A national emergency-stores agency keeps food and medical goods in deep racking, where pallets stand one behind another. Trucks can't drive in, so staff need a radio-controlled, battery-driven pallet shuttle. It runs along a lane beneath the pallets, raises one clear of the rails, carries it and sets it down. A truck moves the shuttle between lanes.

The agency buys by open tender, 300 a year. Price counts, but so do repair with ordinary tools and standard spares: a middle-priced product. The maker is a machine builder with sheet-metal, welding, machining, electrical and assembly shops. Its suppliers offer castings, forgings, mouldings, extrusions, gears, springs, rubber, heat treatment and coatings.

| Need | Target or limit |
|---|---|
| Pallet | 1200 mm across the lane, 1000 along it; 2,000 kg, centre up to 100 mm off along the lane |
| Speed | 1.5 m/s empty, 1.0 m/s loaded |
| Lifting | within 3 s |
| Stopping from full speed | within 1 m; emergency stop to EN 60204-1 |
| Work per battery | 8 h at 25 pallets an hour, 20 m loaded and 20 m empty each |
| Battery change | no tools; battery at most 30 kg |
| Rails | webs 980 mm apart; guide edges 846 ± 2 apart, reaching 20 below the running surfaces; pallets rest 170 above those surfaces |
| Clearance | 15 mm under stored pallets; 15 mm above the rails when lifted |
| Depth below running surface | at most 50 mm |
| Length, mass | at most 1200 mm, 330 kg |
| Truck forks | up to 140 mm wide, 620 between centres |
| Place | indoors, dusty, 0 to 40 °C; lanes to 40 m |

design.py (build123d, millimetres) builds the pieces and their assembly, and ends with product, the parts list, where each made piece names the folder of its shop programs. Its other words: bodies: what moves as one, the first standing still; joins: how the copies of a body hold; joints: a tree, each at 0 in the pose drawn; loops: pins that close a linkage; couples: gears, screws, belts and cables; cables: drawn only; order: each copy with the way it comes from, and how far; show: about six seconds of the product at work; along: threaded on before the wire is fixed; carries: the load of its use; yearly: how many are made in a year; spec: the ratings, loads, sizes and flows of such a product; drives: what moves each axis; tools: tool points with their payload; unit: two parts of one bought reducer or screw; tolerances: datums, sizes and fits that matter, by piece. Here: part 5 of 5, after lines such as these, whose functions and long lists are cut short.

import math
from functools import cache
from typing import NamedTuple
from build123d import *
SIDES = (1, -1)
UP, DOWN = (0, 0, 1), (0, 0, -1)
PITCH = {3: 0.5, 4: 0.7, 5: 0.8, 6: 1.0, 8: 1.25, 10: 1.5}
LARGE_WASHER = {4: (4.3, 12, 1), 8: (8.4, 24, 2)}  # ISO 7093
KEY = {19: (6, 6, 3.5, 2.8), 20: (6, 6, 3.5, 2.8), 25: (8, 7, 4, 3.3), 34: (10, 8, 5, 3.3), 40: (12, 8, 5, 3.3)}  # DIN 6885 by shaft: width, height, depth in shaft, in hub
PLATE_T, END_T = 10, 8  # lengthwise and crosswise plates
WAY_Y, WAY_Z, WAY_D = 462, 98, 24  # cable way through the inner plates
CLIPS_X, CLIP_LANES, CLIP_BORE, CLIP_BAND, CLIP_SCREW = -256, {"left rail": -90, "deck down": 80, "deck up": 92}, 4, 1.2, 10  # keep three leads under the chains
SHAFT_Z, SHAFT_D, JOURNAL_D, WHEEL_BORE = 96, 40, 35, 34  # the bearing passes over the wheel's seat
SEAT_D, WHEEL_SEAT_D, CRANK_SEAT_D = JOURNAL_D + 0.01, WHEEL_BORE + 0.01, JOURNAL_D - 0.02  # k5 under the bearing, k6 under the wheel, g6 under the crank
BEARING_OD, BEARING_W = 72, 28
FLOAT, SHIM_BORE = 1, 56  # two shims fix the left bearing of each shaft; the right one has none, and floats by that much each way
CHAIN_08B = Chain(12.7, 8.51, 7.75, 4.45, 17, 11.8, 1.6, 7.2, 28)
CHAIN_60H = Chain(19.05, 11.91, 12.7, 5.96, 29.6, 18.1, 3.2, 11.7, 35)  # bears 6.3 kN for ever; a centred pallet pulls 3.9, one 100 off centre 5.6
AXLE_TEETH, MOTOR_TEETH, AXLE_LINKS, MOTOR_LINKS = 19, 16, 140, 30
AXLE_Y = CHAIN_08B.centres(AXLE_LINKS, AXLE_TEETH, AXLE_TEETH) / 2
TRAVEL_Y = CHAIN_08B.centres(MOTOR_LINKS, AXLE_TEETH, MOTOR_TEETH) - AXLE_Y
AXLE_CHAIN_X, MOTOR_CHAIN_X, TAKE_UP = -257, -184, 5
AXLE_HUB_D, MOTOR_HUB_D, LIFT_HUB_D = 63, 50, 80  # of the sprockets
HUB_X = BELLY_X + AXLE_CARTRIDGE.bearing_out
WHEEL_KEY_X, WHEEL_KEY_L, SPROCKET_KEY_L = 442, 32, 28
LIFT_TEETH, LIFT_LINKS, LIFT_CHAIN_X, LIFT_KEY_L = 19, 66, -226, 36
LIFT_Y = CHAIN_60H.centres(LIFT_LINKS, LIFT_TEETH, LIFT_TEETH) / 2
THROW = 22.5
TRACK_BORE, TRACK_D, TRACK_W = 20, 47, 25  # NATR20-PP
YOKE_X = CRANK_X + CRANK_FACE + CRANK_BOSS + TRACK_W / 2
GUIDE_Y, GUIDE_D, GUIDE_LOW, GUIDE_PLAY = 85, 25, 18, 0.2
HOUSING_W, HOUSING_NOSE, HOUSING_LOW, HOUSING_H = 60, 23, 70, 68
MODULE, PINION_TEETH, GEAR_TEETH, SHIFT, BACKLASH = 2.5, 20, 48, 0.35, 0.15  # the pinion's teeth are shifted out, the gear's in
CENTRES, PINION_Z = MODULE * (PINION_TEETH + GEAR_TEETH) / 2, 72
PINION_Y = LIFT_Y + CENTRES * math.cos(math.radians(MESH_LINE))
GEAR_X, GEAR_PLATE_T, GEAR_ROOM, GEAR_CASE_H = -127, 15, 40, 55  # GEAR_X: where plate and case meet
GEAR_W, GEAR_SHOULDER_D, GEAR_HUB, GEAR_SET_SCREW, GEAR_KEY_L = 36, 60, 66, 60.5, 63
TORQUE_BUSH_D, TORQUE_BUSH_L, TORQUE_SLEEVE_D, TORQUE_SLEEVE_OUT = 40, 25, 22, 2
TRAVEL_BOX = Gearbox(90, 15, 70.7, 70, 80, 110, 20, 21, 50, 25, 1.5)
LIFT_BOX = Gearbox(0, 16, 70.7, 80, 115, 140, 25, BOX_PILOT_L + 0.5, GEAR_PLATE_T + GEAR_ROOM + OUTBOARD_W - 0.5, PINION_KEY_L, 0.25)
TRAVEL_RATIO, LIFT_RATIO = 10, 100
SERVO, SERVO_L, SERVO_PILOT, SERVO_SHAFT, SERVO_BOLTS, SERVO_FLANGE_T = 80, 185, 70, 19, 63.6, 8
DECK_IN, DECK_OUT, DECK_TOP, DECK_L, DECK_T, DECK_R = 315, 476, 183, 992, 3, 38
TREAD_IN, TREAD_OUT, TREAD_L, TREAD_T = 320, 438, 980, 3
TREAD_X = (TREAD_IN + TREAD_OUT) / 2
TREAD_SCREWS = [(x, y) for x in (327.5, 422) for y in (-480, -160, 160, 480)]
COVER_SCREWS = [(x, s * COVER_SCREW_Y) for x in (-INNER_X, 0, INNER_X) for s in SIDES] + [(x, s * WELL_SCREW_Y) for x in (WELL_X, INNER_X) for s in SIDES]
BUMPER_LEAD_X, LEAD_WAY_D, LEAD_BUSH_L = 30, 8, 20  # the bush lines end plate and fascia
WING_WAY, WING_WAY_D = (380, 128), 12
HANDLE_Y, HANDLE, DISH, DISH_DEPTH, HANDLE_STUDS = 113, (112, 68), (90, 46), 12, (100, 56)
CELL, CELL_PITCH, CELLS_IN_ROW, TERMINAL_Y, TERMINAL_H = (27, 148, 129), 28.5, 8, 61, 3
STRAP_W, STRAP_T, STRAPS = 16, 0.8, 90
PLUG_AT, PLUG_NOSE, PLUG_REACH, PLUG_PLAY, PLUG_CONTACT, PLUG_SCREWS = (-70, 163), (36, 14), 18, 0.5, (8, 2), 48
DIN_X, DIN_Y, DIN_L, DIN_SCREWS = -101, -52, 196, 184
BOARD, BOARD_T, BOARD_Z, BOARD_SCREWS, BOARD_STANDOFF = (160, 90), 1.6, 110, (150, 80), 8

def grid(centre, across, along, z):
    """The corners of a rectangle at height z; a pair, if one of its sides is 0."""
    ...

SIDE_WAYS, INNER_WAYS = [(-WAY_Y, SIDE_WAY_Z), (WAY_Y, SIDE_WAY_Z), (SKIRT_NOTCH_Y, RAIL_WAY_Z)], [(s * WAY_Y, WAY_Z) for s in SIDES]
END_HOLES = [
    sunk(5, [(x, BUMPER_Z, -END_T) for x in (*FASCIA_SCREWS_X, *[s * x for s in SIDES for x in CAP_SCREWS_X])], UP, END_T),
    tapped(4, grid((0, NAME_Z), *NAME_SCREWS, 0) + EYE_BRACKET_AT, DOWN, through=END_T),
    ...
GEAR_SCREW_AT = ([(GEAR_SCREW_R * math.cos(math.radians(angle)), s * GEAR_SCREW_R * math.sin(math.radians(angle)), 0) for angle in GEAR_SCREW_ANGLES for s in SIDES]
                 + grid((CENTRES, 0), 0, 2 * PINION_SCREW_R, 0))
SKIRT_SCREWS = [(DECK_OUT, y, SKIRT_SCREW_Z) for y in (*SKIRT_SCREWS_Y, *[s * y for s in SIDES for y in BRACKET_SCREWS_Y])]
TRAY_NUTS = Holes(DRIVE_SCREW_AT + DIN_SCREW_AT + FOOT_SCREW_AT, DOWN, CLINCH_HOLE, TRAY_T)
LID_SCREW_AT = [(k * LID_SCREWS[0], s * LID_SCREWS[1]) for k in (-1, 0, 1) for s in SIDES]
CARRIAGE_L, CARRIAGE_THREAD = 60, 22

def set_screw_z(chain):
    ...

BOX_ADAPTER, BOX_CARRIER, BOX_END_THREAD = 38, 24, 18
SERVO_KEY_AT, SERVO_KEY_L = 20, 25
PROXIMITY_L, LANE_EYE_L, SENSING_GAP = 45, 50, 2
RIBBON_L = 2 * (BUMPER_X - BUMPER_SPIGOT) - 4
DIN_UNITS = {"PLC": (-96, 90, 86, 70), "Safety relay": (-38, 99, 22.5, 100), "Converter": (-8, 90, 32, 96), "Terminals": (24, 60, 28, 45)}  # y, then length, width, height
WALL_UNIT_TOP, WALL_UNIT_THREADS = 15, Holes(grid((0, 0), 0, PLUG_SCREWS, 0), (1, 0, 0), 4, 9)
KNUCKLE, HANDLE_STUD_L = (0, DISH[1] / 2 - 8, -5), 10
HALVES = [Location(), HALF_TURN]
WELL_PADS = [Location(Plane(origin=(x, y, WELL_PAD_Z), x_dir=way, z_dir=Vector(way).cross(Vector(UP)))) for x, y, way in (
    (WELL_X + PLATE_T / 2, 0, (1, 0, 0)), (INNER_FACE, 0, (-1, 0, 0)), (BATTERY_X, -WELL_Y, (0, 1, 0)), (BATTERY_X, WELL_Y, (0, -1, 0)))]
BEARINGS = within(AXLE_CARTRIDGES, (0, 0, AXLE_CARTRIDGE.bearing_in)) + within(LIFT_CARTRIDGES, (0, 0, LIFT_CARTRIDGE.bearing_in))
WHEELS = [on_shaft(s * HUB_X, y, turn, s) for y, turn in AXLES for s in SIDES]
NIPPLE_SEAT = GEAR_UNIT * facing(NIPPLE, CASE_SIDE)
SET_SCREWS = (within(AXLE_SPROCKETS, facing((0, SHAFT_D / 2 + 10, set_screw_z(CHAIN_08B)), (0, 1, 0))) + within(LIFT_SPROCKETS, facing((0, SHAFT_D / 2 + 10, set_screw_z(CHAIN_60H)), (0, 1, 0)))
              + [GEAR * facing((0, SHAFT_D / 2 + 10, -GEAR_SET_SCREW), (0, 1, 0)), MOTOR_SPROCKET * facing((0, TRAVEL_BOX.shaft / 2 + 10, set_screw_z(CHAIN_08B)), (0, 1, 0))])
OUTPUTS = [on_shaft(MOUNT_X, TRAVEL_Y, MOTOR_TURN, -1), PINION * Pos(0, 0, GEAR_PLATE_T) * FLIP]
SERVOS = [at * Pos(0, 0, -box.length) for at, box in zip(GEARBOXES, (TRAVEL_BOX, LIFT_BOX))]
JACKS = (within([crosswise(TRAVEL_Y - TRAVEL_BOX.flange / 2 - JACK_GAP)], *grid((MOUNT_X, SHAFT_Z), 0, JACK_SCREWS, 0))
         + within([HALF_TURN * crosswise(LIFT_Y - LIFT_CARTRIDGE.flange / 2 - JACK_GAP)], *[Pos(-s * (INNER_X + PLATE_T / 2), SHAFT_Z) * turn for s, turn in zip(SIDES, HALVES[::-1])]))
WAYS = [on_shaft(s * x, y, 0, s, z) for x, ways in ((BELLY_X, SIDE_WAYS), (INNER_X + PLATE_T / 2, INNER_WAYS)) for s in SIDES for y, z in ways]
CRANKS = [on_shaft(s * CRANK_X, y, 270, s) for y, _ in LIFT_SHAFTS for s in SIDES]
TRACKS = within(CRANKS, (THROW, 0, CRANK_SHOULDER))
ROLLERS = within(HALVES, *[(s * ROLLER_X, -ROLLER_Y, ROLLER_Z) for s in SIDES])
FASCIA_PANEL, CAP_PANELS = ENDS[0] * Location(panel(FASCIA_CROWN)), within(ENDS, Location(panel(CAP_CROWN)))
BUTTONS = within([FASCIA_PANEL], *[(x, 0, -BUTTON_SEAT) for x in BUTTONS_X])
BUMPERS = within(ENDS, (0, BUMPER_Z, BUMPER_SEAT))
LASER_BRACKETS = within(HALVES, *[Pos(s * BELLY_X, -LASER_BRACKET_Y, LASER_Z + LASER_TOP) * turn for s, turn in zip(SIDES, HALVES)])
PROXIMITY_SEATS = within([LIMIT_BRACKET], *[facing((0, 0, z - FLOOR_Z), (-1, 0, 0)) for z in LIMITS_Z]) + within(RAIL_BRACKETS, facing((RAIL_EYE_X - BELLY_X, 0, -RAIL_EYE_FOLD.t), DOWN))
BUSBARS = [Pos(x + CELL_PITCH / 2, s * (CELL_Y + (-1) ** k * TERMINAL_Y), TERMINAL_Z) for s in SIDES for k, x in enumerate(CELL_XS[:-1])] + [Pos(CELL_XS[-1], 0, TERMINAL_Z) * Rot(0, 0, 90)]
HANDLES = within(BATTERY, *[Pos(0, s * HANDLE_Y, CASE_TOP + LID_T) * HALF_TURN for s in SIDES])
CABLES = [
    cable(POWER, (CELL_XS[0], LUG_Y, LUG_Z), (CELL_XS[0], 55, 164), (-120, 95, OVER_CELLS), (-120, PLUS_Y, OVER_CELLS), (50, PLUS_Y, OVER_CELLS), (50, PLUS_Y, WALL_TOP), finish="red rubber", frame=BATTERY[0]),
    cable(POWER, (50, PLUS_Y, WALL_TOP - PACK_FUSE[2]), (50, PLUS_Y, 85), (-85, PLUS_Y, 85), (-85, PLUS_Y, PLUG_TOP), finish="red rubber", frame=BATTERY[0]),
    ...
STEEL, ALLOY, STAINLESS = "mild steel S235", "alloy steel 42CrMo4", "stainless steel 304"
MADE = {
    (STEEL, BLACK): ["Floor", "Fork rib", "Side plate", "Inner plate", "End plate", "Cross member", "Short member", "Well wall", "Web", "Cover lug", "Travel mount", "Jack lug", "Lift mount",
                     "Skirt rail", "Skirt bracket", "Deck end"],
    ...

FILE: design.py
STANDARD = {  # screws without a lock nut go in with medium thread-locker, which isn't listed
    "ISO4762 M8x20": ["Cartridge screw", "Lift box screw"], "ISO4762 M8x25": ["Housing screw", "Arm screw"], "ISO4762 M6x65": ["Gear case screw"], "ISO4762 M5x20": ["Motor screw"],
    "ISO4762 M4x16": ["Slide screw"], "ISO4762 M3x14": ["Photocell screw"], "ISO4762 M3x20": ["Spacer screw"], "ISO4762 M3x35": ["Laser screw"],
    "ISO4017 M10x60": ["Torque bolt"], "ISO4017 M8x25": ["Cartridge bolt"], "ISO4017 M6x30": ["Jack screw"], "ISO4017 M6x20": ["Travel box screw"],
    "ISO7380 M8x25": ["Deck screw"], "ISO7380 M8x16": ["Crank screw", "Pinion screw"], "ISO7380 M6x8": ["Terminal screw"], "ISO7380 M5x12": ["Cover screw"], "ISO7380 M4x16": ["Tray screw"],
    "ISO7380 M4x10": ["Plug screw", "Bracket screw", "Laser bracket screw", "Socket screw"], "ISO7380 M4x8": ["Rail bracket screw", "Floor screw", "Unit screw", "Lid screw", "Crank cover screw"],
    "ISO7380 M4x6": ["Limit bracket screw", "Mounting rail screw", "Clip screw"], "ISO7380 M3x16": ["Gap sensor screw"], "ISO7380 M3x6": ["Board screw"],
    "ISO10642 M10x35": ["Roller screw"], "ISO10642 M10x25": ["Wheel screw"], "ISO10642 M8x25": ["Guide pin screw", "Yoke screw"], "ISO10642 M5x16": ["Fascia screw", "Battery pin screw"],
    "ISO10642 M4x16": ["Name plate screw"], "ISO10642 M4x12": ["Well pad screw"], "ISO10642 M4x10": ["Hub cap screw"], "ISO10642 M4x8": ["Skirt screw"], "ISO10642 M3x8": ["Inset screw"],
    "ISO10642 M4x6": ["Tread screw"],  # end flush under the deck cover; they only locate the tread, which the load presses down
    "ISO4026 M6x10": ["Set screw"], "CLINCH M4": ["Tray nut", "Case nut"], "ISO4032 M6": ["Jack nut"],
    "ISO7040 M10": ["Torque nut"], "ISO7040 M8": ["Shoe nut"], "ISO7040 M6": ["Stud nut"], "ISO10511 M4": ["Handle nut"],
    "ISO7089 M10": ["Torque washer"], "ISO7089 M8": ["Arm washer", "Cartridge washer"], "ISO7089 M6": ["Travel box washer"], "ISO2338 8x24": ["Housing dowel"], "ISO2338 6x16": ["Gear case dowel"],
    "BEARING 6205": ["Guide roller inner ring", "Guide roller outer ring"], "BEARING 6005": ["Pinion bearing inner ring", "Pinion bearing outer ring"],
}


def threads(d, points, way, length, male=False, pitch=0):
    return [{"male": male, "d": d, "pitch": pitch or PITCH[d], "from": list(p), "to": list(Vector(p) + Vector(way) * length)} for p in points]


def bought(name, material, finish, grams, *listed):
    entry = {"bought": name, "material": material, "finish": finish, "grams": grams}
    return {**entry, "threads": sum(listed, [])} if listed else entry


def bought_key(shaft, length):
    width, height, _, _ = KEY[shaft]
    return bought(f"parallel key DIN6885 A {width} x {height} x {length}, steel C45", "steel C45", "bright steel", round(0.0073 * width * height * length))


def bought_sprocket(size, chain, teeth, bore, hub, grams):
    return bought(f"sprocket {size}, {teeth} teeth, bore {bore}, keyway {KEY[bore][0]}", "steel C45", "steel", grams, threads(6, [(0, hub / 2, set_screw_z(chain))], (0, -1, 0), (hub - bore) / 2))


def bought_nut(d, flats, height, grams):
    return bought(f"thin panel nut M{d}x1, hexagon {flats}, {height} thick, brass", "brass", "nickel", grams, threads(d, [(0, 0, 0)], UP, height, pitch=1))


def bought_bush(hole, length, grams):
    return bought(f"ribbed push-in cable bush, hole {hole}, {length} long", "PA6", "black plastic", grams)


def bought_washer(m, grams):
    _, outside, thickness = LARGE_WASHER[m]
    return bought(f"large or penny washer ISO7093 M{m}, {outside} x {thickness}, zinc steel", "mild steel", "zinc steel", grams)


def gearbox_threads(box, face):
    return threads(5, grid((0, 0), SERVO_BOLTS, SERVO_BOLTS, -box.length), UP, 14) + threads(face, grid((0, 0), box.bolts, box.bolts, 0), DOWN, box.flange_t)


BARREL, SENSOR_BARREL = threads(19, [(0, 0, 0)], DOWN, 16, True, 1), threads(12, [(0, 0, -0.5)], DOWN, PROXIMITY_L - 6.5, True, 1)
WALL_THREADS = threads(4, WALL_UNIT_THREADS.points, WALL_UNIT_THREADS.along, WALL_UNIT_THREADS.depth)
TRAVEL_REDUCER, LIFT_REDUCER = f"planetary gearbox {TRAVEL_RATIO}:1, flange 90, 80 N m, sealed", f"two-stage planetary gearbox {LIFT_RATIO}:1, round face 115, 260 N m, sealed"
MOTOR = "servo motor 48 V 1000 W 3000 rpm, frame 80, with 24 V 8 N m brake and encoder"
SHAFT_BEARING, TRACK_ROLLER = "sealed spherical roller bearing BS2-2207-2RS, 35 x 72 x 28", "needle track roller bearing NATR20-PP, 20 x 47 x 25"
GEAR_BEARING = "ball bearing 61911-2RS, 55 x 80 x 13"
PUSH_BUTTON, POWER_SWITCH, STOP_BUTTON = "panel push button 19 mm, momentary, flush, 5 A, lit 24 V", "sealed rocker switch 60 V 10 A", "emergency stop button 19 mm, 2 NC, 24 V 3 A"
HANDLE_UNIT = "recessed spring handle 112 x 68 with studs"
BOUGHT = {
    "Shaft bearing outer ring": bought(SHAFT_BEARING, "bearing steel 100Cr6", "steel", 340),
    "Shaft bearing inner ring": bought(SHAFT_BEARING, "bearing steel 100Cr6", "steel", 180),
    "Gear bearing outer ring": bought(GEAR_BEARING, "bearing steel 100Cr6", "steel", 130),
    "Gear bearing inner ring": bought(GEAR_BEARING, "bearing steel 100Cr6", "steel", 60),
    "Torque bush": bought(f"bonded rubber-metal bush 10 x {TORQUE_BUSH_D} x {TORQUE_BUSH_L}, steel sleeves, 4 kN", "steel", "black steel", 115),
    "Grease nipple": bought("straight lubricating nipple M6 with ball valve, for grease", "zinc steel", "zinc steel", 3.1, threads(6, [(0, 0, 0)], DOWN, 5.5, True)),
    "Shoe bolt": bought(f"carriage bolt M8 x {CARRIAGE_L}, DIN 603, class 4.6, zinc plated", "zinc steel", "zinc steel", 26, threads(8, [(0, 0, -CARRIAGE_L)], UP, CARRIAGE_THREAD, True)),
    "Track roller outer ring": bought(TRACK_ROLLER, "bearing steel 100Cr6", "steel", 125),
    "Track roller inner ring": bought(TRACK_ROLLER, "bearing steel 100Cr6", "steel", 120),
    "Circlip": {**bought("bore circlip DIN 472 72 x 2.5, groove 75 x 2.65", "spring steel", "blackened spring steel", 20), "flexible": True},
    "Cross pin": bought("slotted spring pin ISO 8752 10 x 60, heavy duty, 70.16 kN", "spring steel", "oiled spring steel", 22),
    "Pinion washer": bought("large or penny washer M8, 30 x 1.5, zinc steel", "mild steel", "zinc steel", 8),
    "Shim": bought(f"shim ring {SHIM_BORE} x {BEARING_OD} x {FLOAT}, steel, DIN 988", "steel", "bright steel", 13),
    "Lead bush": bought_bush(LEAD_WAY_D, LEAD_BUSH_L, 0.8), "Wing bush": bought_bush(WING_WAY_D, END_T, 0.7), "Cable bush": bought_bush(WAY_D, PLATE_T, 2),
    "Cable clip": {**bought("nylon P-clip 4 mm, 10 wide, M4, black", "PA6", "black plastic", 0.55), "flexible": True},
    "Guide bush": bought("flanged sintered bush 25 x 32 x 25, flange 39 x 3.5", "sintered bronze SINT-A50, oil-soaked", "bronze", 61),
    "Crank washer": bought_washer(8, 6), "Shoe washer": bought_washer(8, 6), "Socket washer": bought_washer(4, 0.8),
    "Socket sleeve": bought("round spacer M4 x 4, bore 4.3, outside 6, brass", "brass", "brass", 0.5),
    "Axle key": bought_key(SHAFT_D, SPROCKET_KEY_L), "Wheel key": bought_key(WHEEL_BORE, WHEEL_KEY_L), "Motor key": bought_key(TRAVEL_BOX.shaft, TRAVEL_BOX.key),
    "Pinion key": bought_key(LIFT_BOX.shaft, LIFT_BOX.key), "Lift key": bought_key(SHAFT_D, LIFT_KEY_L), "Gear key": bought_key(SHAFT_D, GEAR_KEY_L), "Rotor key": bought_key(SERVO_SHAFT, SERVO_KEY_L),
    "Axle sprocket": bought_sprocket("08B-1", CHAIN_08B, AXLE_TEETH, SHAFT_D, AXLE_HUB_D, 470),
    "Motor sprocket": bought_sprocket("08B-1", CHAIN_08B, MOTOR_TEETH, TRAVEL_BOX.shaft, MOTOR_HUB_D, 420),
    "Lift sprocket": bought_sprocket("60-1", CHAIN_60H, LIFT_TEETH, SHAFT_D, LIFT_HUB_D, 1430),
    "Axle chain": bought(f"roller chain 08B-1, simplex, {AXLE_LINKS} pitches", "steel", "grey steel", 1240),
    "Motor chain": bought(f"roller chain 08B-1, simplex, {MOTOR_LINKS} pitches", "steel", "grey steel", 285),
    "Lift chain": bought(f"heavy roller chain 60H-1, simplex, {LIFT_LINKS} pitches", "steel", "grey steel", 2350),
    "Travel gearbox": bought(TRAVEL_REDUCER, "steel", "black steel", 2000, gearbox_threads(TRAVEL_BOX, 6)),
    "Travel gearbox output": bought(TRAVEL_REDUCER, "steel", "steel", 700), "Travel gearbox input": bought(TRAVEL_REDUCER, "steel", "steel", 250),
    "Lift gearbox": bought(LIFT_REDUCER, "steel", "black steel", 6200, gearbox_threads(LIFT_BOX, 8)),
    "Lift gearbox output": bought(LIFT_REDUCER, "steel", "steel", 1500, threads(8, [(0, 0, LIFT_BOX.reach)], DOWN, BOX_END_THREAD)), "Lift gearbox input": bought(LIFT_REDUCER, "steel", "steel", 290),
    "Motor": bought(MOTOR, "aluminium", "black paint", 3400), "Rotor": bought(MOTOR, "steel", "steel", 1200),
    "Weld stud": bought("weld stud M6 x 16, ISO 13918 PT, AlMg3", "aluminium", "aluminium", 1.2, threads(6, [(0, 0, 2)], UP, 14, True)),
    "Ribbon switch": bought(f"four-wire ribbon safety edge switch 24 V, D section, {RIBBON_L} long", "TPE", "black rubber", 80),
    "Button body": bought(PUSH_BUTTON, STAINLESS, "stainless steel", 22, BARREL), "Button face": bought(PUSH_BUTTON, STAINLESS, "stainless steel", 4),
    "Panel nut": bought_nut(19, 22, 3, 4), "Proximity nut": bought_nut(12, 17, 4, 5),
    "Power switch": bought(POWER_SWITCH, "PA6", "black plastic", 14), "Power rocker": bought(POWER_SWITCH, "PA6", "grey plastic", 3),
    "Buzzer": bought("panel buzzer 19 mm, 24 V 20 mA", STAINLESS, "stainless steel", 24, BARREL),
    "Stop button body": bought(STOP_BUTTON, STAINLESS, "stainless steel", 30, BARREL), "Stop button head": bought(STOP_BUTTON, "aluminium", "red paint", 12),
    "Photocell": bought("photoelectric sensor with background suppression, 24 V 30 mA", "PBT", "black plastic", 20),
    "Laser": bought("laser distance sensor 0.03 to 10 m, 24 V 80 mA", "aluminium", "black paint", 110),
    "Gap sensor": bought("flat photoelectric sensor, 24 V 20 mA", "PBT", "#26282c plastic", 10),
    "Lane sensor": bought("photoelectric sensor M18, 24 V 30 mA", "PBT", "black plastic", 30, threads(18, [(0, 0, -0.5)], DOWN, END_T - 0.5, True, 1)),
    "Proximity switch": bought("inductive proximity sensor M12, range 6, 24 V 10 mA", "brass", "nickel", 25, SENSOR_BARREL),
    "Rail sensor": bought("photoelectric sensor M12 with background suppression, range 5 to 50, 24 V 20 mA", "brass", "nickel", 25, SENSOR_BARREL),
    "Aerial": bought("adhesive on-metal antenna 433 MHz", "ABS", "black plastic", 6),
    "Radio": bought("radio transceiver 433 MHz, 24 V 2 W", "ABS", "grey plastic", 90),
    "Junction box": bought("CAN input and output box, 12 x M8, 24 V 2 A", "PA6", "yellow plastic", 180),
    "Standoff": bought("male-female hexagon standoff M3 x 8 + 6, 5.5 across flats, brass", "brass", "brass", 2, threads(3, [(0, 0, -0.75)], DOWN, 5.25, True), threads(3, [(0, 0, BOARD_STANDOFF)], DOWN, 6)),
    "Tray spacer": bought("aluminium round spacer M4 x 10, plain, outside 8", "aluminium", "plain aluminium", 1),
    "Servo drive": bought("servo drive 48 V 30 A, 80 A peak, CAN, with two-channel STO and 24 V logic supply", "aluminium", "dark grey paint", 620),
    "Contactor": bought("sealed DC contactor 100 A, coil 24 V, with mirror contact", "PA6", "black plastic", 330),
    "Fuse box": bought("fuse holder with 80 A and 5 A fuses, 70 V", "PA6", "black plastic", 70),
    "Mounting rail": bought(f"top-hat rail EN 60715 35 x 7.5, {DIN_L} long", "steel", "zinc steel", 65),
    "PLC": bought("compact PLC 24 V 6 W, CAN, with rail clip", "PC-ABS", "grey plastic", 360),
    "Safety relay": bought("programmable two-channel safety relay 24 V 3 A, with off-delay and rail clip", "PC-ABS", "yellow plastic", 190),
    "Converter": bought("DC converter 48 V to 24 V 120 W, with rail clip", "aluminium", "aluminium", 480),
    "Terminals": bought("four-pole distribution terminal block 125 A, with rail clip", "PA6", "grey plastic", 130),
    "Cell": bought("prismatic LiFePO4 cell 3.2 V 40 Ah", "aluminium", "blue plastic", 1020, threads(6, grid((0, 0), 0, 2 * TERMINAL_Y, CELL[2] + TERMINAL_H), DOWN, 8)),
    "Strap": {**bought(f"PET strapping {STRAP_W} x {STRAP_T}, 5 kN, tensioned and welded", "PET", "green plastic", 14), "flexible": True},
    "Cable lug": bought("ring terminal M6, 10 mm2", "copper", "tin", 4),
    "Battery manager": bought("battery protection and balancing unit 16S 100 A, with thermistor, charge counter and CAN", "aluminium", "dark grey paint", 290, WALL_THREADS),
    "Battery plug": bought("blind-mating battery connector plug 2 x 100 A and 4 signal poles", "PBT", "black plastic", 60, threads(4, grid((0, 0), PLUG_SCREWS, 0, 0), UP, 9)),
    "Pack fuse": bought("bolt-down fuse 100 A 70 V in its holder", "PA6", "black plastic", 50, WALL_THREADS),
    "Battery socket": bought("blind-mating battery connector socket 2 x 100 A and 4 signal poles, floating", "PBT", "black plastic", 60),
    "Handle dish": bought(HANDLE_UNIT, STAINLESS, "stainless steel", 130, threads(4, grid((0, 0), *HANDLE_STUDS, 0), DOWN, HANDLE_STUD_L, True)), "Handle bail": bought(HANDLE_UNIT, STAINLESS, "stainless steel", 55),
}


def copies(name, count, share=0):
    """The names of count copies; share: how many such lots come before them."""
    return [f"{name}-{share * count + k + 1}" for k in range(count)]


def lot(share, **counts):
    """That share of the copies of several pieces, named with _ for a space."""
    return [copy for name, count in counts.items() for copy in copies(name.replace("_", " "), count, share)]


def joined(how, first, others):
    return [[first, other, how] for other in others]


def paired(how, firsts, seconds):
    return [[a, b, how] for a, b in zip(firsts, seconds)]


def stack(k):
    """One row's plates, separators and cells, from left to right."""
    (right, left), (first, *separators) = copies("Stack plate", 2, k), copies("Separator", CELLS_IN_ROW + 1, k)
    return [left, first, *[name for pair in zip(copies("Cell", CELLS_IN_ROW, k), separators) for name in pair], right]


ENDS_NAMED, DECKS_NAMED, AXES_NAMED = ("Front", "Rear"), ("Right", "Left"), ("Travel", "Lift")
TREADS = [f"{side} tread-1" for side in DECKS_NAMED]
MEMBERS, SMALL_SENSORS = ["Cross member-1", "Short member-1"], copies("Proximity switch", 2) + copies("Rail sensor", 2)
CARTRIDGES = copies("Cartridge", 4) + copies("Lift cartridge", 4)
ARMS = [f"{side} roller arm-{k}" for k in (1, 2) for side in DECKS_NAMED]
BODIES = {"frame": ["Floor-1"]}
for k, end in enumerate(("front", "rear")):
    BODIES[f"{end} axle"] = lot(k, Axle=1, Wheel_key=2, Wheel_hub=2, Tyre=2, End_washer=2, Wheel_screw=2, Hub_cap=2, Hub_cap_screw=8, Shaft_bearing_inner_ring=2)
    BODIES[f"{end} lift shaft"] = (lot(k, Lift_shaft=1, Lift_key=1, Lift_sprocket=1, Crank=2, Cross_pin=2, Track_roller_inner_ring=2, Crank_washer=2, Crank_screw=2)
                                   + lot(k + 2, Shaft_bearing_inner_ring=2) + [f"Set screw-{k + 4}"])
BODIES["front axle"] += lot(0, Axle_key=2, Axle_sprocket=2, Set_screw=2)
BODIES["rear axle"] += lot(2, Axle_key=1, Axle_sprocket=1, Set_screw=1)
BODIES["rear lift shaft"] += lot(0, Gear_key=2, Lift_gear=1, Gear_bearing_inner_ring=2) + ["Set screw-6"]
BODIES["motor sprocket"] = ["Travel gearbox output-1", "Motor key-1", "Motor sprocket-1", "Set screw-7"]
BODIES["pinion"] = ["Lift gearbox output-1", "Pinion key-1", "Pinion-1", "Pinion bearing inner ring-1", "Pinion washer-1", "Pinion screw-1"]
for k, (axis, side) in enumerate(zip(AXES_NAMED, DECKS_NAMED)):
    BODIES[f"{axis.lower()} rotor"] = lot(k, Rotor=1, Rotor_key=1) + [f"{axis} gearbox input-1"]
    BODIES[f"handle {k + 1}"] = lot(k, Handle_bail=1)
    BODIES[f"{side.lower()} deck"] = [f"{side} beam-1", f"{side} deck cover-1", TREADS[k]] + lot(
        k, Yoke=2, Yoke_screw=4, Pin_socket=2, Guide_pin=2, Guide_pin_screw=2, Skirt_rail=1, Skirt_bracket=2, Deck_end=2, Deck_screw=4, Skirt_screw=len(SKIRT_SCREWS), Tread_screw=len(TREAD_SCREWS))
for k in range(1, 5):
    BODIES[f"track roller {k}"], BODIES[f"guide roller {k}"] = [f"Track roller outer ring-{k}"], [f"Guide roller outer ring-{k}"]

JOINS = [
    *joined("weld", "Floor-1", lot(0, Fork_rib=2, Side_plate=2, Inner_plate=2, End_plate=2, Cross_member=1, Short_member=1, Well_wall=1, Web=4, Travel_mount=1, Lift_mount=1)),
    *[join for plate in copies("End plate", 2) for join in joined("weld", plate, lot(0, Side_plate=2, Inner_plate=2))],
    *[join for member in MEMBERS for join in joined("weld", member, ["Inner plate-1", "Well wall-1"])],
    *paired("weld", copies("Web", 4), 2 * copies("Side plate", 2)), *paired("weld", copies("Web", 4), 2 * copies("Inner plate", 2)),
    *paired("weld", copies("Cover lug", 2), copies("End plate", 2)),
    *joined("weld", "Travel mount-1", ["End plate-1", "Cross member-1", *copies("Jack lug", 2)]), ["Lift mount-1", "End plate-2", "weld"],
    *paired("weld", copies("Jack lug", 2, 1), copies("Inner plate", 2)),
    *[join for k, side in enumerate(DECKS_NAMED) for join in joined("weld", f"{side} beam-1", lot(k, Skirt_rail=1, Skirt_bracket=2, Deck_end=2, Pin_socket=2))],
    *paired("weld", copies("Deck end", 4), copies("Skirt bracket", 4)),
    *[join for k in (0, 1) for join in joined("weld", f"Lower plate-{k + 1}", copies("Weld stud", 2, k))],
    *joined("weld", "Battery case-1", copies("Battery end", 2)),
    *joined("glue", "Floor-1", lot(0, Fork_pad=2, Seat_pad=2)),
    *joined("glue", "Top cover-1", copies("Slot glass", 4)), ["Aerial-1", "End plate-1", "glue"],
    *[join for k, end in enumerate(ENDS_NAMED) for join in joined("glue", f"Bumper-{k + 1}", [f"{end} fascia-1", *lot(k, Bumper_plug=2, Ribbon_switch=1, Window_cap=1, Aerial_cap=1)])],
    *joined("glue", "Battery case-1", lot(0, Liner=1, Cell_packing=2)), *joined("glue", "Liner-1", copies("Cell", 2 * CELLS_IN_ROW)),
    *[join for k in (0, 1) for join in paired("glue", stack(k), stack(k)[1:])],  # the separators are self-adhesive
    *[join for k in (0, 1) for strap in copies("Strap", 2, k) for join in joined("tie", strap, copies("Stack plate", 2, k))],
    *paired("glue", copies("Insulator", 2), copies("Handle dish", 2)),
    *joined("rests", "Battery case-1", copies("Seat pad", 2)),
    *paired("overmould", copies("Tyre", 4), copies("Wheel hub", 4)),
    *paired("press", copies("Shaft bearing inner ring", 8), [shaft for shaft in lot(0, Axle=2, Lift_shaft=2) for _ in SIDES]),
    *joined("press", "Lift gear-1", copies("Gear bearing inner ring", 2)), *joined("press", "Gear plate-1", lot(0, Gear_case_dowel=2, Torque_bush=1)),
    *paired("press", copies("Guide pin", 4), copies("Pin socket", 4)), *paired("press", copies("Housing dowel", 8), [housing for housing in copies("Guide housing", 4) for _ in SIDES]),
    *paired("press", copies("Cross pin", 4), copies("Crank", 4)),
    *paired("press", copies("Guide bush", 8), [housing for housing in copies("Guide housing", 4) for _ in SIDES]),
    *joined("press", "Tray-1", copies("Tray nut", len(TRAY_NUTS.points))),
    *[join for k in (0, 1) for join in joined("press", f"Battery end-{k + 1}", copies("Case nut", 3, k))],
    *[join for k in (0, 1) for join in joined("press", f"End plate-{k + 1}", lot(k, Lead_bush=1, Wing_bush=2))],
    *paired("press", copies("Cable bush", len(WAYS)), [plate for name, ways in (("Side plate", SIDE_WAYS), ("Inner plate", INNER_WAYS)) for plate in copies(name, 2) for _ in ways]),
    *joined("snap", "Mounting rail-1", [f"{name}-1" for name in DIN_UNITS]),
]

ACROSS, LEFT, RIGHT, FRONT, REAR = [1, 0, 0], (-1, 0, 0), (1, 0, 0), (0, -1, 0), (0, 1, 0)
STROKE = 2 * THROW


def hinge(name, moves, at, on="frame", axis=ACROSS, **more):
    return {"name": name, "type": "hinge", "on": on, "moves": moves, "at": list(at), "axis": axis, **more}

JOINTS = [
    hinge("travel", "front axle", (0, -AXLE_Y, SHAFT_Z)), hinge("rear axle", "rear axle", (0, AXLE_Y, SHAFT_Z)),
    hinge("motor sprocket", "motor sprocket", (MOTOR_CHAIN_X, TRAVEL_Y, SHAFT_Z)), hinge("travel rotor", "travel rotor", (0, TRAVEL_Y, SHAFT_Z)),
    hinge("lift", "rear lift shaft", (0, LIFT_Y, SHAFT_Z), axis=list(LEFT), range=[0, 180]), hinge("front lift shaft", "front lift shaft", (0, -LIFT_Y, SHAFT_Z), axis=list(LEFT)),
    hinge("pinion", "pinion", (GEAR_X, PINION_Y, PINION_Z), axis=list(LEFT)), hinge("lift rotor", "lift rotor", (0, PINION_Y, PINION_Z), axis=list(LEFT)),
    *[{"name": f"{side} deck", "type": "slide", "on": "frame", "moves": f"{side} deck", "at": [s * YOKE_X, GUIDE_Y, HOUSING_LOW], "axis": list(UP), "range": [0, STROKE]} for s, side in zip(SIDES, ("right", "left"))],
    *[hinge(f"track roller {k + 1}", f"track roller {k + 1}", (place * Pos(0, 0, TRACK_W / 2)).position, f"{ENDS_NAMED[k // 2].lower()} lift shaft") for k, place in enumerate(TRACKS)],
    *[hinge(f"guide roller {k + 1}", f"guide roller {k + 1}", place.position, axis=list(UP)) for k, place in enumerate(ROLLERS)],
    *[hinge(f"handle {k + 1}", f"handle {k + 1}", (place * Pos(*KNUCKLE)).position, range=[0, 90], holds_by=lot(k, Handle_dish=1, Handle_bail=1)) for k, place in enumerate(HANDLES)],
]


def put(names, way=UP, travel=220):
    return {"put": [names] if isinstance(names, str) else names, "from": [round(v, 4) for v in way], "travel": travel}


def each(names, way=UP, travel=220):
    """Copies that touch each other go in one after the other."""
    return [put(name, way, travel) for name in names]


def steer_in(names, *path):
    """The moves count from its place outward."""
    return {"put": [names] if isinstance(names, str) else names, "path": [list(move) for move in path]}


def lower_in(names, *path):
    """It is lowered beside its place and then moved over."""
    return steer_in(names, *path, (0, 0, 220))


def group(name, first, *steps):
    return {"group": name, "steps": [{"put": [first] if isinstance(first, str) else first}, *steps]}


def out_of(place):
    return tuple(Plane(place).z_dir)


def frame_steps():
    return [{"put": ["Floor-1"]}, put(copies("Fork rib", 2), DOWN, 30), put("Well wall-1"), put(MEMBERS), put(copies("Inner plate", 2)),
            put(["Travel mount-1", "Lift mount-1"]), put(copies("Jack lug", 2), RIGHT, 30), put(copies("Jack lug", 2, 1)), put(copies("Web", 4)), put(copies("Side plate", 2)), put(copies("End plate", 2)),
            put(copies("Cover lug", 2)), put(copies("Fork pad", 2), DOWN, 30), put(lot(0, Well_pad=4, Seat_pad=2, Battery_pin=2)), put(copies("Battery pin screw", 2), DOWN, 20),
            *[put(copies("Well pad screw", 2, k), Plane(place).x_dir, 20) for k, place in enumerate(WELL_PADS)],
            *[put(f"Cable bush-{k + 1}", out_of(way), 20) for k, way in enumerate(WAYS)],
            lower_in(copies("Standoff", 4), (-20, 0, 0)), lower_in("Interface board-1", (-10, 0, 0)), lower_in(copies("Board screw", 4), (-30, 0, 0)),
            put(lot(0, Junction_box=2, Radio=1, Battery_socket=1, Chain_slide=1, Lift_slide=1, Limit_bracket=1, Cable_clip=len(CLIP_LANES))), put(copies("Socket sleeve", 2)), put(copies("Socket washer", 2)),
            put(lot(0, Floor_screw=6, Socket_screw=2, Slide_screw=4, Limit_bracket_screw=2, Clip_screw=len(CLIP_LANES)))]


def proximity_steps(k):
    way = Vector(out_of(PROXIMITY_SEATS[k]))
    near, far = copies("Proximity nut", 2, k)
    return [group(f"small sensor {k + 1}", SMALL_SENSORS[k], put(far, -way, 50)), put(f"@small sensor {k + 1}", -way, 45), put(near, way, 36)]


def inner_end_steps(k, out):
    """The sensors, guide rollers and lower plate of one end."""
    back, steps = -Vector(out), []
    for n in (2 * k, 2 * k + 1):
        rings = lot(n, Guide_roller_inner_ring=1, Guide_roller_outer_ring=1)
        steps += [group(f"guide roller {n + 1}", ARMS[n], put(rings, DOWN, 40), *each(lot(n, Roller_sleeve=1, Roller_screw=1), DOWN, 50)),
                  put(f"@guide roller {n + 1}", (math.copysign(1, ROLLERS[n].position.X), 0, 0), 140)]
    fitting = lot(k, Stop_button_body=1, Stop_button_head=1)
    return steps + [
        put(copies("Arm washer", 4, k), out, 30), put(copies("Arm screw", 4, k), out, 40),
        put(lot(k, Lane_sensor=2, Wing_bush=2), back, 20), lower_in(lot(k, Lead_bush=1), back * 45),
        group(f"lower plate {k + 1}", f"Lower plate-{k + 1}", put(copies("Weld stud", 2, k), back, 30), put(fitting, out, 50), put(f"Panel nut-{k + 5}", back, 50)),
        put(f"@lower plate {k + 1}", out, 50), put(copies("Stud nut", 2, k), back, 12), put(f"Name plate-{k + 1}", out, 20), put(copies("Name plate screw", 4, k), out, 30),
        *[step for n in range(3 * k, 3 * k + 3) for step in (
            group(f"photocell {n + 1}", f"Photocell bracket-{n + 1}", put(f"Photocell-{n + 1}", UP, 20), put(copies("Photocell screw", 2, n), UP, 20)), lower_in(f"@photocell {n + 1}", back * 45))],
        lower_in(copies("Bracket screw", 6, k), back * 45),
        put(copies("Photocell spacer", 2, k)), put(copies("Photocell", 2, k + 3)), put(copies("Spacer screw", 4, k), back, 25),
        *[step for n in (2 * k, 2 * k + 1) for step in (
            group(f"laser {n + 1}", f"Laser bracket-{n + 1}", put(f"Laser-{n + 1}", DOWN, 20), put(copies("Laser screw", 2, n), DOWN, 40)),
            steer_in(f"@laser {n + 1}", back * (END_T - 1), Plane(LASER_BRACKETS[n]).x_dir * 90), put(copies("Laser bracket screw", 2, n), Plane(LASER_BRACKETS[n]).x_dir, 20))],
        put(f"Gap sensor-{k + 1}", out, 20), put(copies("Gap sensor screw", 2, k), out, 30)]


def gearmotor_steps(k, key):
    axis = AXES_NAMED[k]
    return [group(f"{axis.lower()} motor", lot(k, Motor=1, Rotor=1), put(f"Rotor key-{k + 1}", Plane(SERVOS[k]).x_dir, 20)),
            group(f"{axis.lower()} gearmotor", [f"{axis} gearbox-1", f"{axis} gearbox output-1", f"{axis} gearbox input-1"], put(f"@{axis.lower()} motor", RIGHT, 50),
                  put(copies("Motor screw", 4, k), RIGHT, 190), put(key, Plane(OUTPUTS[k]).x_dir, 20))]


def gear_unit_steps():
    """It is built on the bench, and hangs in its place until the shaft goes through it."""
    right, left = [lot(k, Gear_bearing_outer_ring=1, Gear_bearing_inner_ring=1) for k in (0, 1)]
    return [*gearmotor_steps(1, "Pinion key-1"), group("lift gear", "Lift gear-1", put(right, RIGHT, 20), put(left, LEFT, 40)),
            group("gear unit", "Gear plate-1", put("Torque bush-1", RIGHT, 30), put(copies("Gear case dowel", 2), LEFT, 20), put("@lift gearmotor", RIGHT, 80), put(copies("Lift box screw", 4), LEFT, 30),
                  put("Pinion-1", LEFT, 70), put("@lift gear", LEFT, 70), put("Gear case-1", LEFT, 80), put(copies("Gear case screw", len(GEAR_SCREW_AT)), LEFT, 70),
                  put(["Pinion bearing outer ring-1", "Pinion bearing inner ring-1"], LEFT, 20), put("Pinion washer-1", LEFT, 10), put("Pinion screw-1", LEFT, 20), put("Grease nipple-1", out_of(NIPPLE_SEAT), 20)),
            put("@gear unit")]


def cartridge_steps(n):
    """Cartridges 1 to 4 go on the axles, the others on the lift shafts."""
    out = Vector(out_of(BEARINGS[n]))
    rings = lot(n, Shaft_bearing_outer_ring=1, Shaft_bearing_inner_ring=1)
    inside = [f"Shim-{n}", rings, f"Shim-{n + 1}"] if n % 2 else [rings]
    steps = [group(f"cartridge {n + 1}", CARTRIDGES[n], *each(inside, -out, 40), put(f"Circlip-{n + 1}", -out, 20))]
    if n < 4:
        return steps + [put(f"@cartridge {n + 1}", out, 110), put(copies("Cartridge screw", 4, n), out, 30)]
    return steps + [lower_in(f"@cartridge {n + 1}", out * 65), put(copies("Cartridge washer", 4, n - 4), out, 20), lower_in(copies("Cartridge bolt", 4, n - 4), out * 40)]


def jack_steps(k):
    way = Vector(out_of(JACKS[k]))
    return [group(f"jack screw {k + 1}", f"Jack screw-{k + 1}", put(f"Jack nut-{k + 1}", -way, 30)), put(f"@jack screw {k + 1}", way, 25)]


def shoe_steps(k):
    return [group(f"shoe {k + 1}", f"Chain shoe-{k + 1}", put(copies("Shoe post", 2, k), LEFT, 30)), put(f"@shoe {k + 1}"),
            put(copies("Shoe bolt", 2, k), LEFT, 65), put(copies("Shoe washer", 2, k), RIGHT, 25), put(copies("Shoe nut", 2, k), RIGHT, 25)]


def set_screw_step(n):
    return put(f"Set screw-{n}", out_of(SET_SCREWS[n - 1]), 25)


def chain_step(name):
    return {"put": [name], "in_place": "opened"}


def lift_steps():
    steps = [*shoe_steps(0), *shoe_steps(1), *gear_unit_steps(), put(copies("Lift sprocket", 2)),
             group("front lift shaft", "Lift shaft-1", put("Lift key-1", UP, 20)), put("@front lift shaft", RIGHT, 750),
             group("rear lift shaft", "Lift shaft-2", put(["Lift key-2", "Gear key-1"], DOWN, 20), put("Gear key-2", UP, 20)), put("@rear lift shaft", RIGHT, 750)]
    for n in range(4):
        out = out_of(CRANKS[n])
        steps += [*cartridge_steps(n + 4),
                  group(f"crank {n + 1}", f"Crank-{n + 1}", put(lot(n, Track_roller_inner_ring=1, Track_roller_outer_ring=1), out, 40), *each(lot(n, Crank_washer=1, Crank_screw=1), out, 30)),
                  put(f"@crank {n + 1}", out, 130), put(f"Cross pin-{n + 1}"), put(f"Crank cover-{n + 1}", out, 20), put(copies("Crank cover screw", 2, n), out, 20)]
    return steps + [*map(set_screw_step, (4, 5, 6)), put("Torque washer-1", RIGHT, 20), put("Torque bolt-1", RIGHT, 65), put("Torque washer-2", LEFT, 25), put("Torque nut-1", LEFT, 25),
                    chain_step("Lift chain-1"), *jack_steps(2), *jack_steps(3)]  # the front cartridges' bolts are tightened last, with the chain taut and the cranks in step


def travel_steps():
    steps = [put(copies("Axle sprocket", 3)), group("front axle", "Axle-1", put(copies("Axle key", 2), UP, 20)), put("@front axle", LEFT, 950),
             group("rear axle", "Axle-2", put("Axle key-3", DOWN, 20)), put("@rear axle", LEFT, 950)]
    for n in range(4):
        out = out_of(WHEELS[n])
        steps += [*cartridge_steps(n), put(f"Wheel key-{n + 1}", UP if n < 2 else DOWN, 30),
                  group(f"wheel {n + 1}", f"Wheel hub-{n + 1}", {"put": [f"Tyre-{n + 1}"], "in_place": "poured"}), put(f"@wheel {n + 1}", out, 70),
                  *each(lot(n, End_washer=1, Wheel_screw=1, Hub_cap=1), out, 40), put(copies("Hub cap screw", 4, n), out, 20)]
    return steps + [*map(set_screw_step, (1, 2, 3)), chain_step("Axle chain-1"), chain_step("Motor chain-1")]  # then a spanner sets shoes and jack screws from above


def deck_steps(k, out):
    side = DECKS_NAMED[k]
    steps = [lower_in(yoke, (0, -36, 0)) for yoke in copies("Yoke", 2, k)]
    for n in (2 * k, 2 * k + 1):
        steps += [group(f"guide {n + 1}", f"Guide housing-{n + 1}", put(f"Guide bush-{2 * n + 1}", UP, 30), put(f"Guide bush-{2 * n + 2}", DOWN, 30)), put(f"@guide {n + 1}")]
    return steps + [put(copies("Housing dowel", 4, k), out, 40), put(copies("Housing screw", 8, k), out, 40),
                    put(f"Rail sensor bracket-{k + 1}", out, 30), put(copies("Rail bracket screw", 2, k), out, 20), *proximity_steps(k + 2),
                    group(f"{side.lower()} beam", f"{side} beam-1", put(lot(k, Skirt_rail=1, Skirt_bracket=2), out, 30), put(copies("Deck end", 2, k), DOWN, 90),
                          put(copies("Pin socket", 2, k), DOWN, 60), put(copies("Guide pin", 2, k), DOWN, 60), put(copies("Guide pin screw", 2, k), UP, 40)),
                    put(f"@{side.lower()} beam"), put(copies("Yoke screw", 4, k), UP, 40), put(f"{side} deck cover-1"), put(copies("Deck screw", 4, k), UP, 40),
                    put(copies("Skirt screw", len(SKIRT_SCREWS), k), out, 20), put(TREADS[k], UP, 30), put(copies("Tread screw", len(TREAD_SCREWS), k), UP, 20)]


def tray_steps():
    return [group("tray", "Tray-1", put(copies("Tray nut", len(TRAY_NUTS.points)), DOWN, 20), put(lot(0, Servo_drive=2, Contactor=1, Fuse_box=1, Mounting_rail=1)), put(lot(0, Unit_screw=8, Mounting_rail_screw=2))),
            put(copies("Tray spacer", 4)), lower_in("@tray", (0, -12, 0)), put(copies("Tray screw", 4)), put([f"{name}-1" for name in DIN_UNITS])]


def outer_end_steps(k, out):
    """The fascia, corner caps and bumper of one end."""
    face = Vector(out_of(CAP_PANELS[k]))
    controls = [*[put(lot(n, Button_body=1, Button_face=1), face, 50) for n in range(len(BUTTONS))], put("Buzzer-1", face, 50), put([*copies("Panel nut", len(BUTTONS)), "Panel nut-7"], -face, 45),
                put(["Power switch-1", "Power rocker-1"], face, 45), put(["Switch plate-1", "Number plate-1"], face, 20), put(copies("Inset screw", 4), face, 20)] if k == 0 else []
    plugs = [put(plug, Plane(BUMPERS[k] * turn).x_dir, 20) for plug, turn in zip(copies("Bumper plug", 2, k), HALVES)]
    return [group(f"fascia {k + 1}", f"{ENDS_NAMED[k]} fascia-1", *controls), put(f"@fascia {k + 1}", out, 60),
            put(lot(k, Window_cap=1, Aerial_cap=1), out, 40), lower_in(copies("Fascia screw", len(END_HOLES[0].points), k), Vector(out) * -50),
            put(f"Aerial cover-{k + 1}", face, 20), put(copies("Inset screw", 2, k + 2), face, 20),
            group(f"bumper {k + 1}", f"Bumper-{k + 1}", put(f"Ribbon switch-{k + 1}", RIGHT, 930), *plugs), put(f"@bumper {k + 1}", out, 30)]


def battery_steps():
    return [group("battery lid", "Battery lid-1", *[put(lot(k, Handle_dish=1, Handle_bail=1), UP, 30) for k in (0, 1)], put(copies("Handle nut", 8), DOWN, 20), put(copies("Insulator", 2), DOWN, 20)),
            *[group(f"battery end {k + 1}", f"Battery end-{k + 1}", put(copies("Case nut", 3, k), DOWN, 20)) for k in (0, 1)],
            *[group(f"stack {k + 1}", stack(k)[0], *each(stack(k)[1:], RIGHT, 40), *[{"put": [strap], "in_place": "tied"} for strap in copies("Strap", 2, k)]) for k in (0, 1)],
            group("battery", "Battery case-1", put("@battery end 1", FRONT, 40), put("@battery end 2", REAR, 40), put("Liner-1"), put(copies("Cell packing", 2)), put("@stack 1"), put("@stack 2"),
                  put("Battery plug-1"), put(["Battery manager-1", "Pack fuse-1"]), *[put(copies("Plug screw", 2, k), way, 20) for k, way in enumerate((DOWN, FRONT, REAR))],
                  put(lot(0, Busbar=len(BUSBARS), Cable_lug=2), UP, 40),
                  put(copies("Terminal screw", 4 * CELLS_IN_ROW), UP, 40), put("@battery lid", UP, 30), put(copies("Lid screw", len(LID_SCREW_AT)), UP, 20)),
            put("@battery")]


ORDER = [
    *frame_steps(), *proximity_steps(0), *proximity_steps(1), *inner_end_steps(0, FRONT), *inner_end_steps(1, REAR),
    put("Aerial-1", FRONT, 20), *outer_end_steps(0, FRONT), *outer_end_steps(1, REAR),
    *gearmotor_steps(0, "Motor key-1"), lower_in("@travel gearmotor", (70, 0, 0)), put(copies("Travel box washer", 4), LEFT, 20), put(copies("Travel box screw", 4), LEFT, 30), *jack_steps(0), *jack_steps(1),
    lower_in("Motor sprocket-1", (-35, 0, 0)), set_screw_step(7), *lift_steps(), *travel_steps(), *tray_steps(),
    *deck_steps(0, RIGHT), *deck_steps(1, LEFT),
    group("top cover", "Top cover-1", put(copies("Slot glass", 4), DOWN, 20)), put("@top cover", UP, 40), put(copies("Cover screw", len(COVER_SCREWS)), UP, 20), *battery_steps(),
]
PAYLOAD, LIFT_RATED = 2000, 600

product = {
    "name": "Two-way radio pallet shuttle",
    "yearly": 300,
    "pieces": {**{name: {"folder": name.lower().replace(" ", "_"), "material": material, "finish": finish} for (material, finish), names in MADE.items() for name in names},
               **{name: {"bought": size, "finish": "steel" if size.startswith("BEARING") else "zinc steel"} for size, names in STANDARD.items() for name in names}, **BOUGHT},
    "bodies": BODIES,
    "joins": JOINS,
    "joints": JOINTS,
    "loops": [{"between": [f"{side} deck", f"track roller {k}"], "type": "slot", "along": list(REAR), "at": [s * YOKE_X, LIFT_Y, SHAFT_Z - THROW], "axis": ACROSS} for s, side, k in zip(SIDES, ("right", "left"), (3, 4))],
    "couples": [
        {"follows": "rear axle", "drive": "travel", "between": ["Axle sprocket-3", "Axle sprocket-2"], "belt": "Axle chain-1"},
        {"follows": "motor sprocket", "drive": "travel", "between": ["Motor sprocket-1", "Axle sprocket-1"], "belt": "Motor chain-1"},
        {"follows": "travel rotor", "drive": "motor sprocket", "ratio": TRAVEL_RATIO, "between": ["Travel gearbox input-1", "Travel gearbox output-1"], "unit": True},
        {"follows": "front lift shaft", "drive": "lift", "ratio": 1, "between": ["Lift sprocket-1", "Lift sprocket-2"], "belt": "Lift chain-1"},
        {"follows": "pinion", "drive": "lift", "ratio": -GEAR_TEETH / PINION_TEETH, "between": ["Pinion-1", "Lift gear-1"]},
        {"follows": "lift rotor", "drive": "pinion", "ratio": LIFT_RATIO, "between": ["Lift gearbox input-1", "Lift gearbox output-1"], "unit": True}],
    "drives": [{"joint": "travel", "by": ["Motor-1", "Rotor-1"], "rated": 34, "peak": 90, "speed": 1500, "brake": True},
               {"joint": "lift", "by": ["Motor-2", "Rotor-2"], "rated": LIFT_RATED, "peak": 700, "speed": 75, "brake": True}],  # rated as its gearbox is; the peak is the drive's current limit
    "tools": [{"on": tread, "at": [s * TREAD_X, 0, DECK_TOP + TREAD_T], "payload_kg": PAYLOAD / 2} for s, tread in zip(SIDES, TREADS)],
    "carries": [{"on": TREADS, "newtons": round(9.81 * PAYLOAD)}],
    "tolerances": {"Wheel hub": {"features": [{"at": [-WHEEL_BORE / 2, 0, WHEEL_KEY_X - HUB_X], "size": "H7"}]},
                   "Axle": {"features": [{"at": [-WHEEL_SEAT_D / 2, 0, s * WHEEL_KEY_X], "size": "js6"} for s in SIDES]}},  # about the middle of k6
    "cables": CABLES,
    "order": ORDER,
    "show": [{"move": {"travel": 720}, "seconds": 1.2}, {"move": {"lift": 180}, "seconds": 2.4}, {"move": {"travel": 0}, "seconds": 1.2}, {"move": {"lift": 0}, "seconds": 2.4}],
    "spec": {"size": [955, 1070, 188], "grams": 280000, "volts": 51.2, "watts": 1000, "run_hours": 8,
             "work": [{"drive": "lift", "by": "motor", "out": "right deck", "travel": STROKE, "newtons": round(9.81 * PAYLOAD), "rated": 1000 * LIFT_RATED}]},  # both decks' load, as they rise together
}
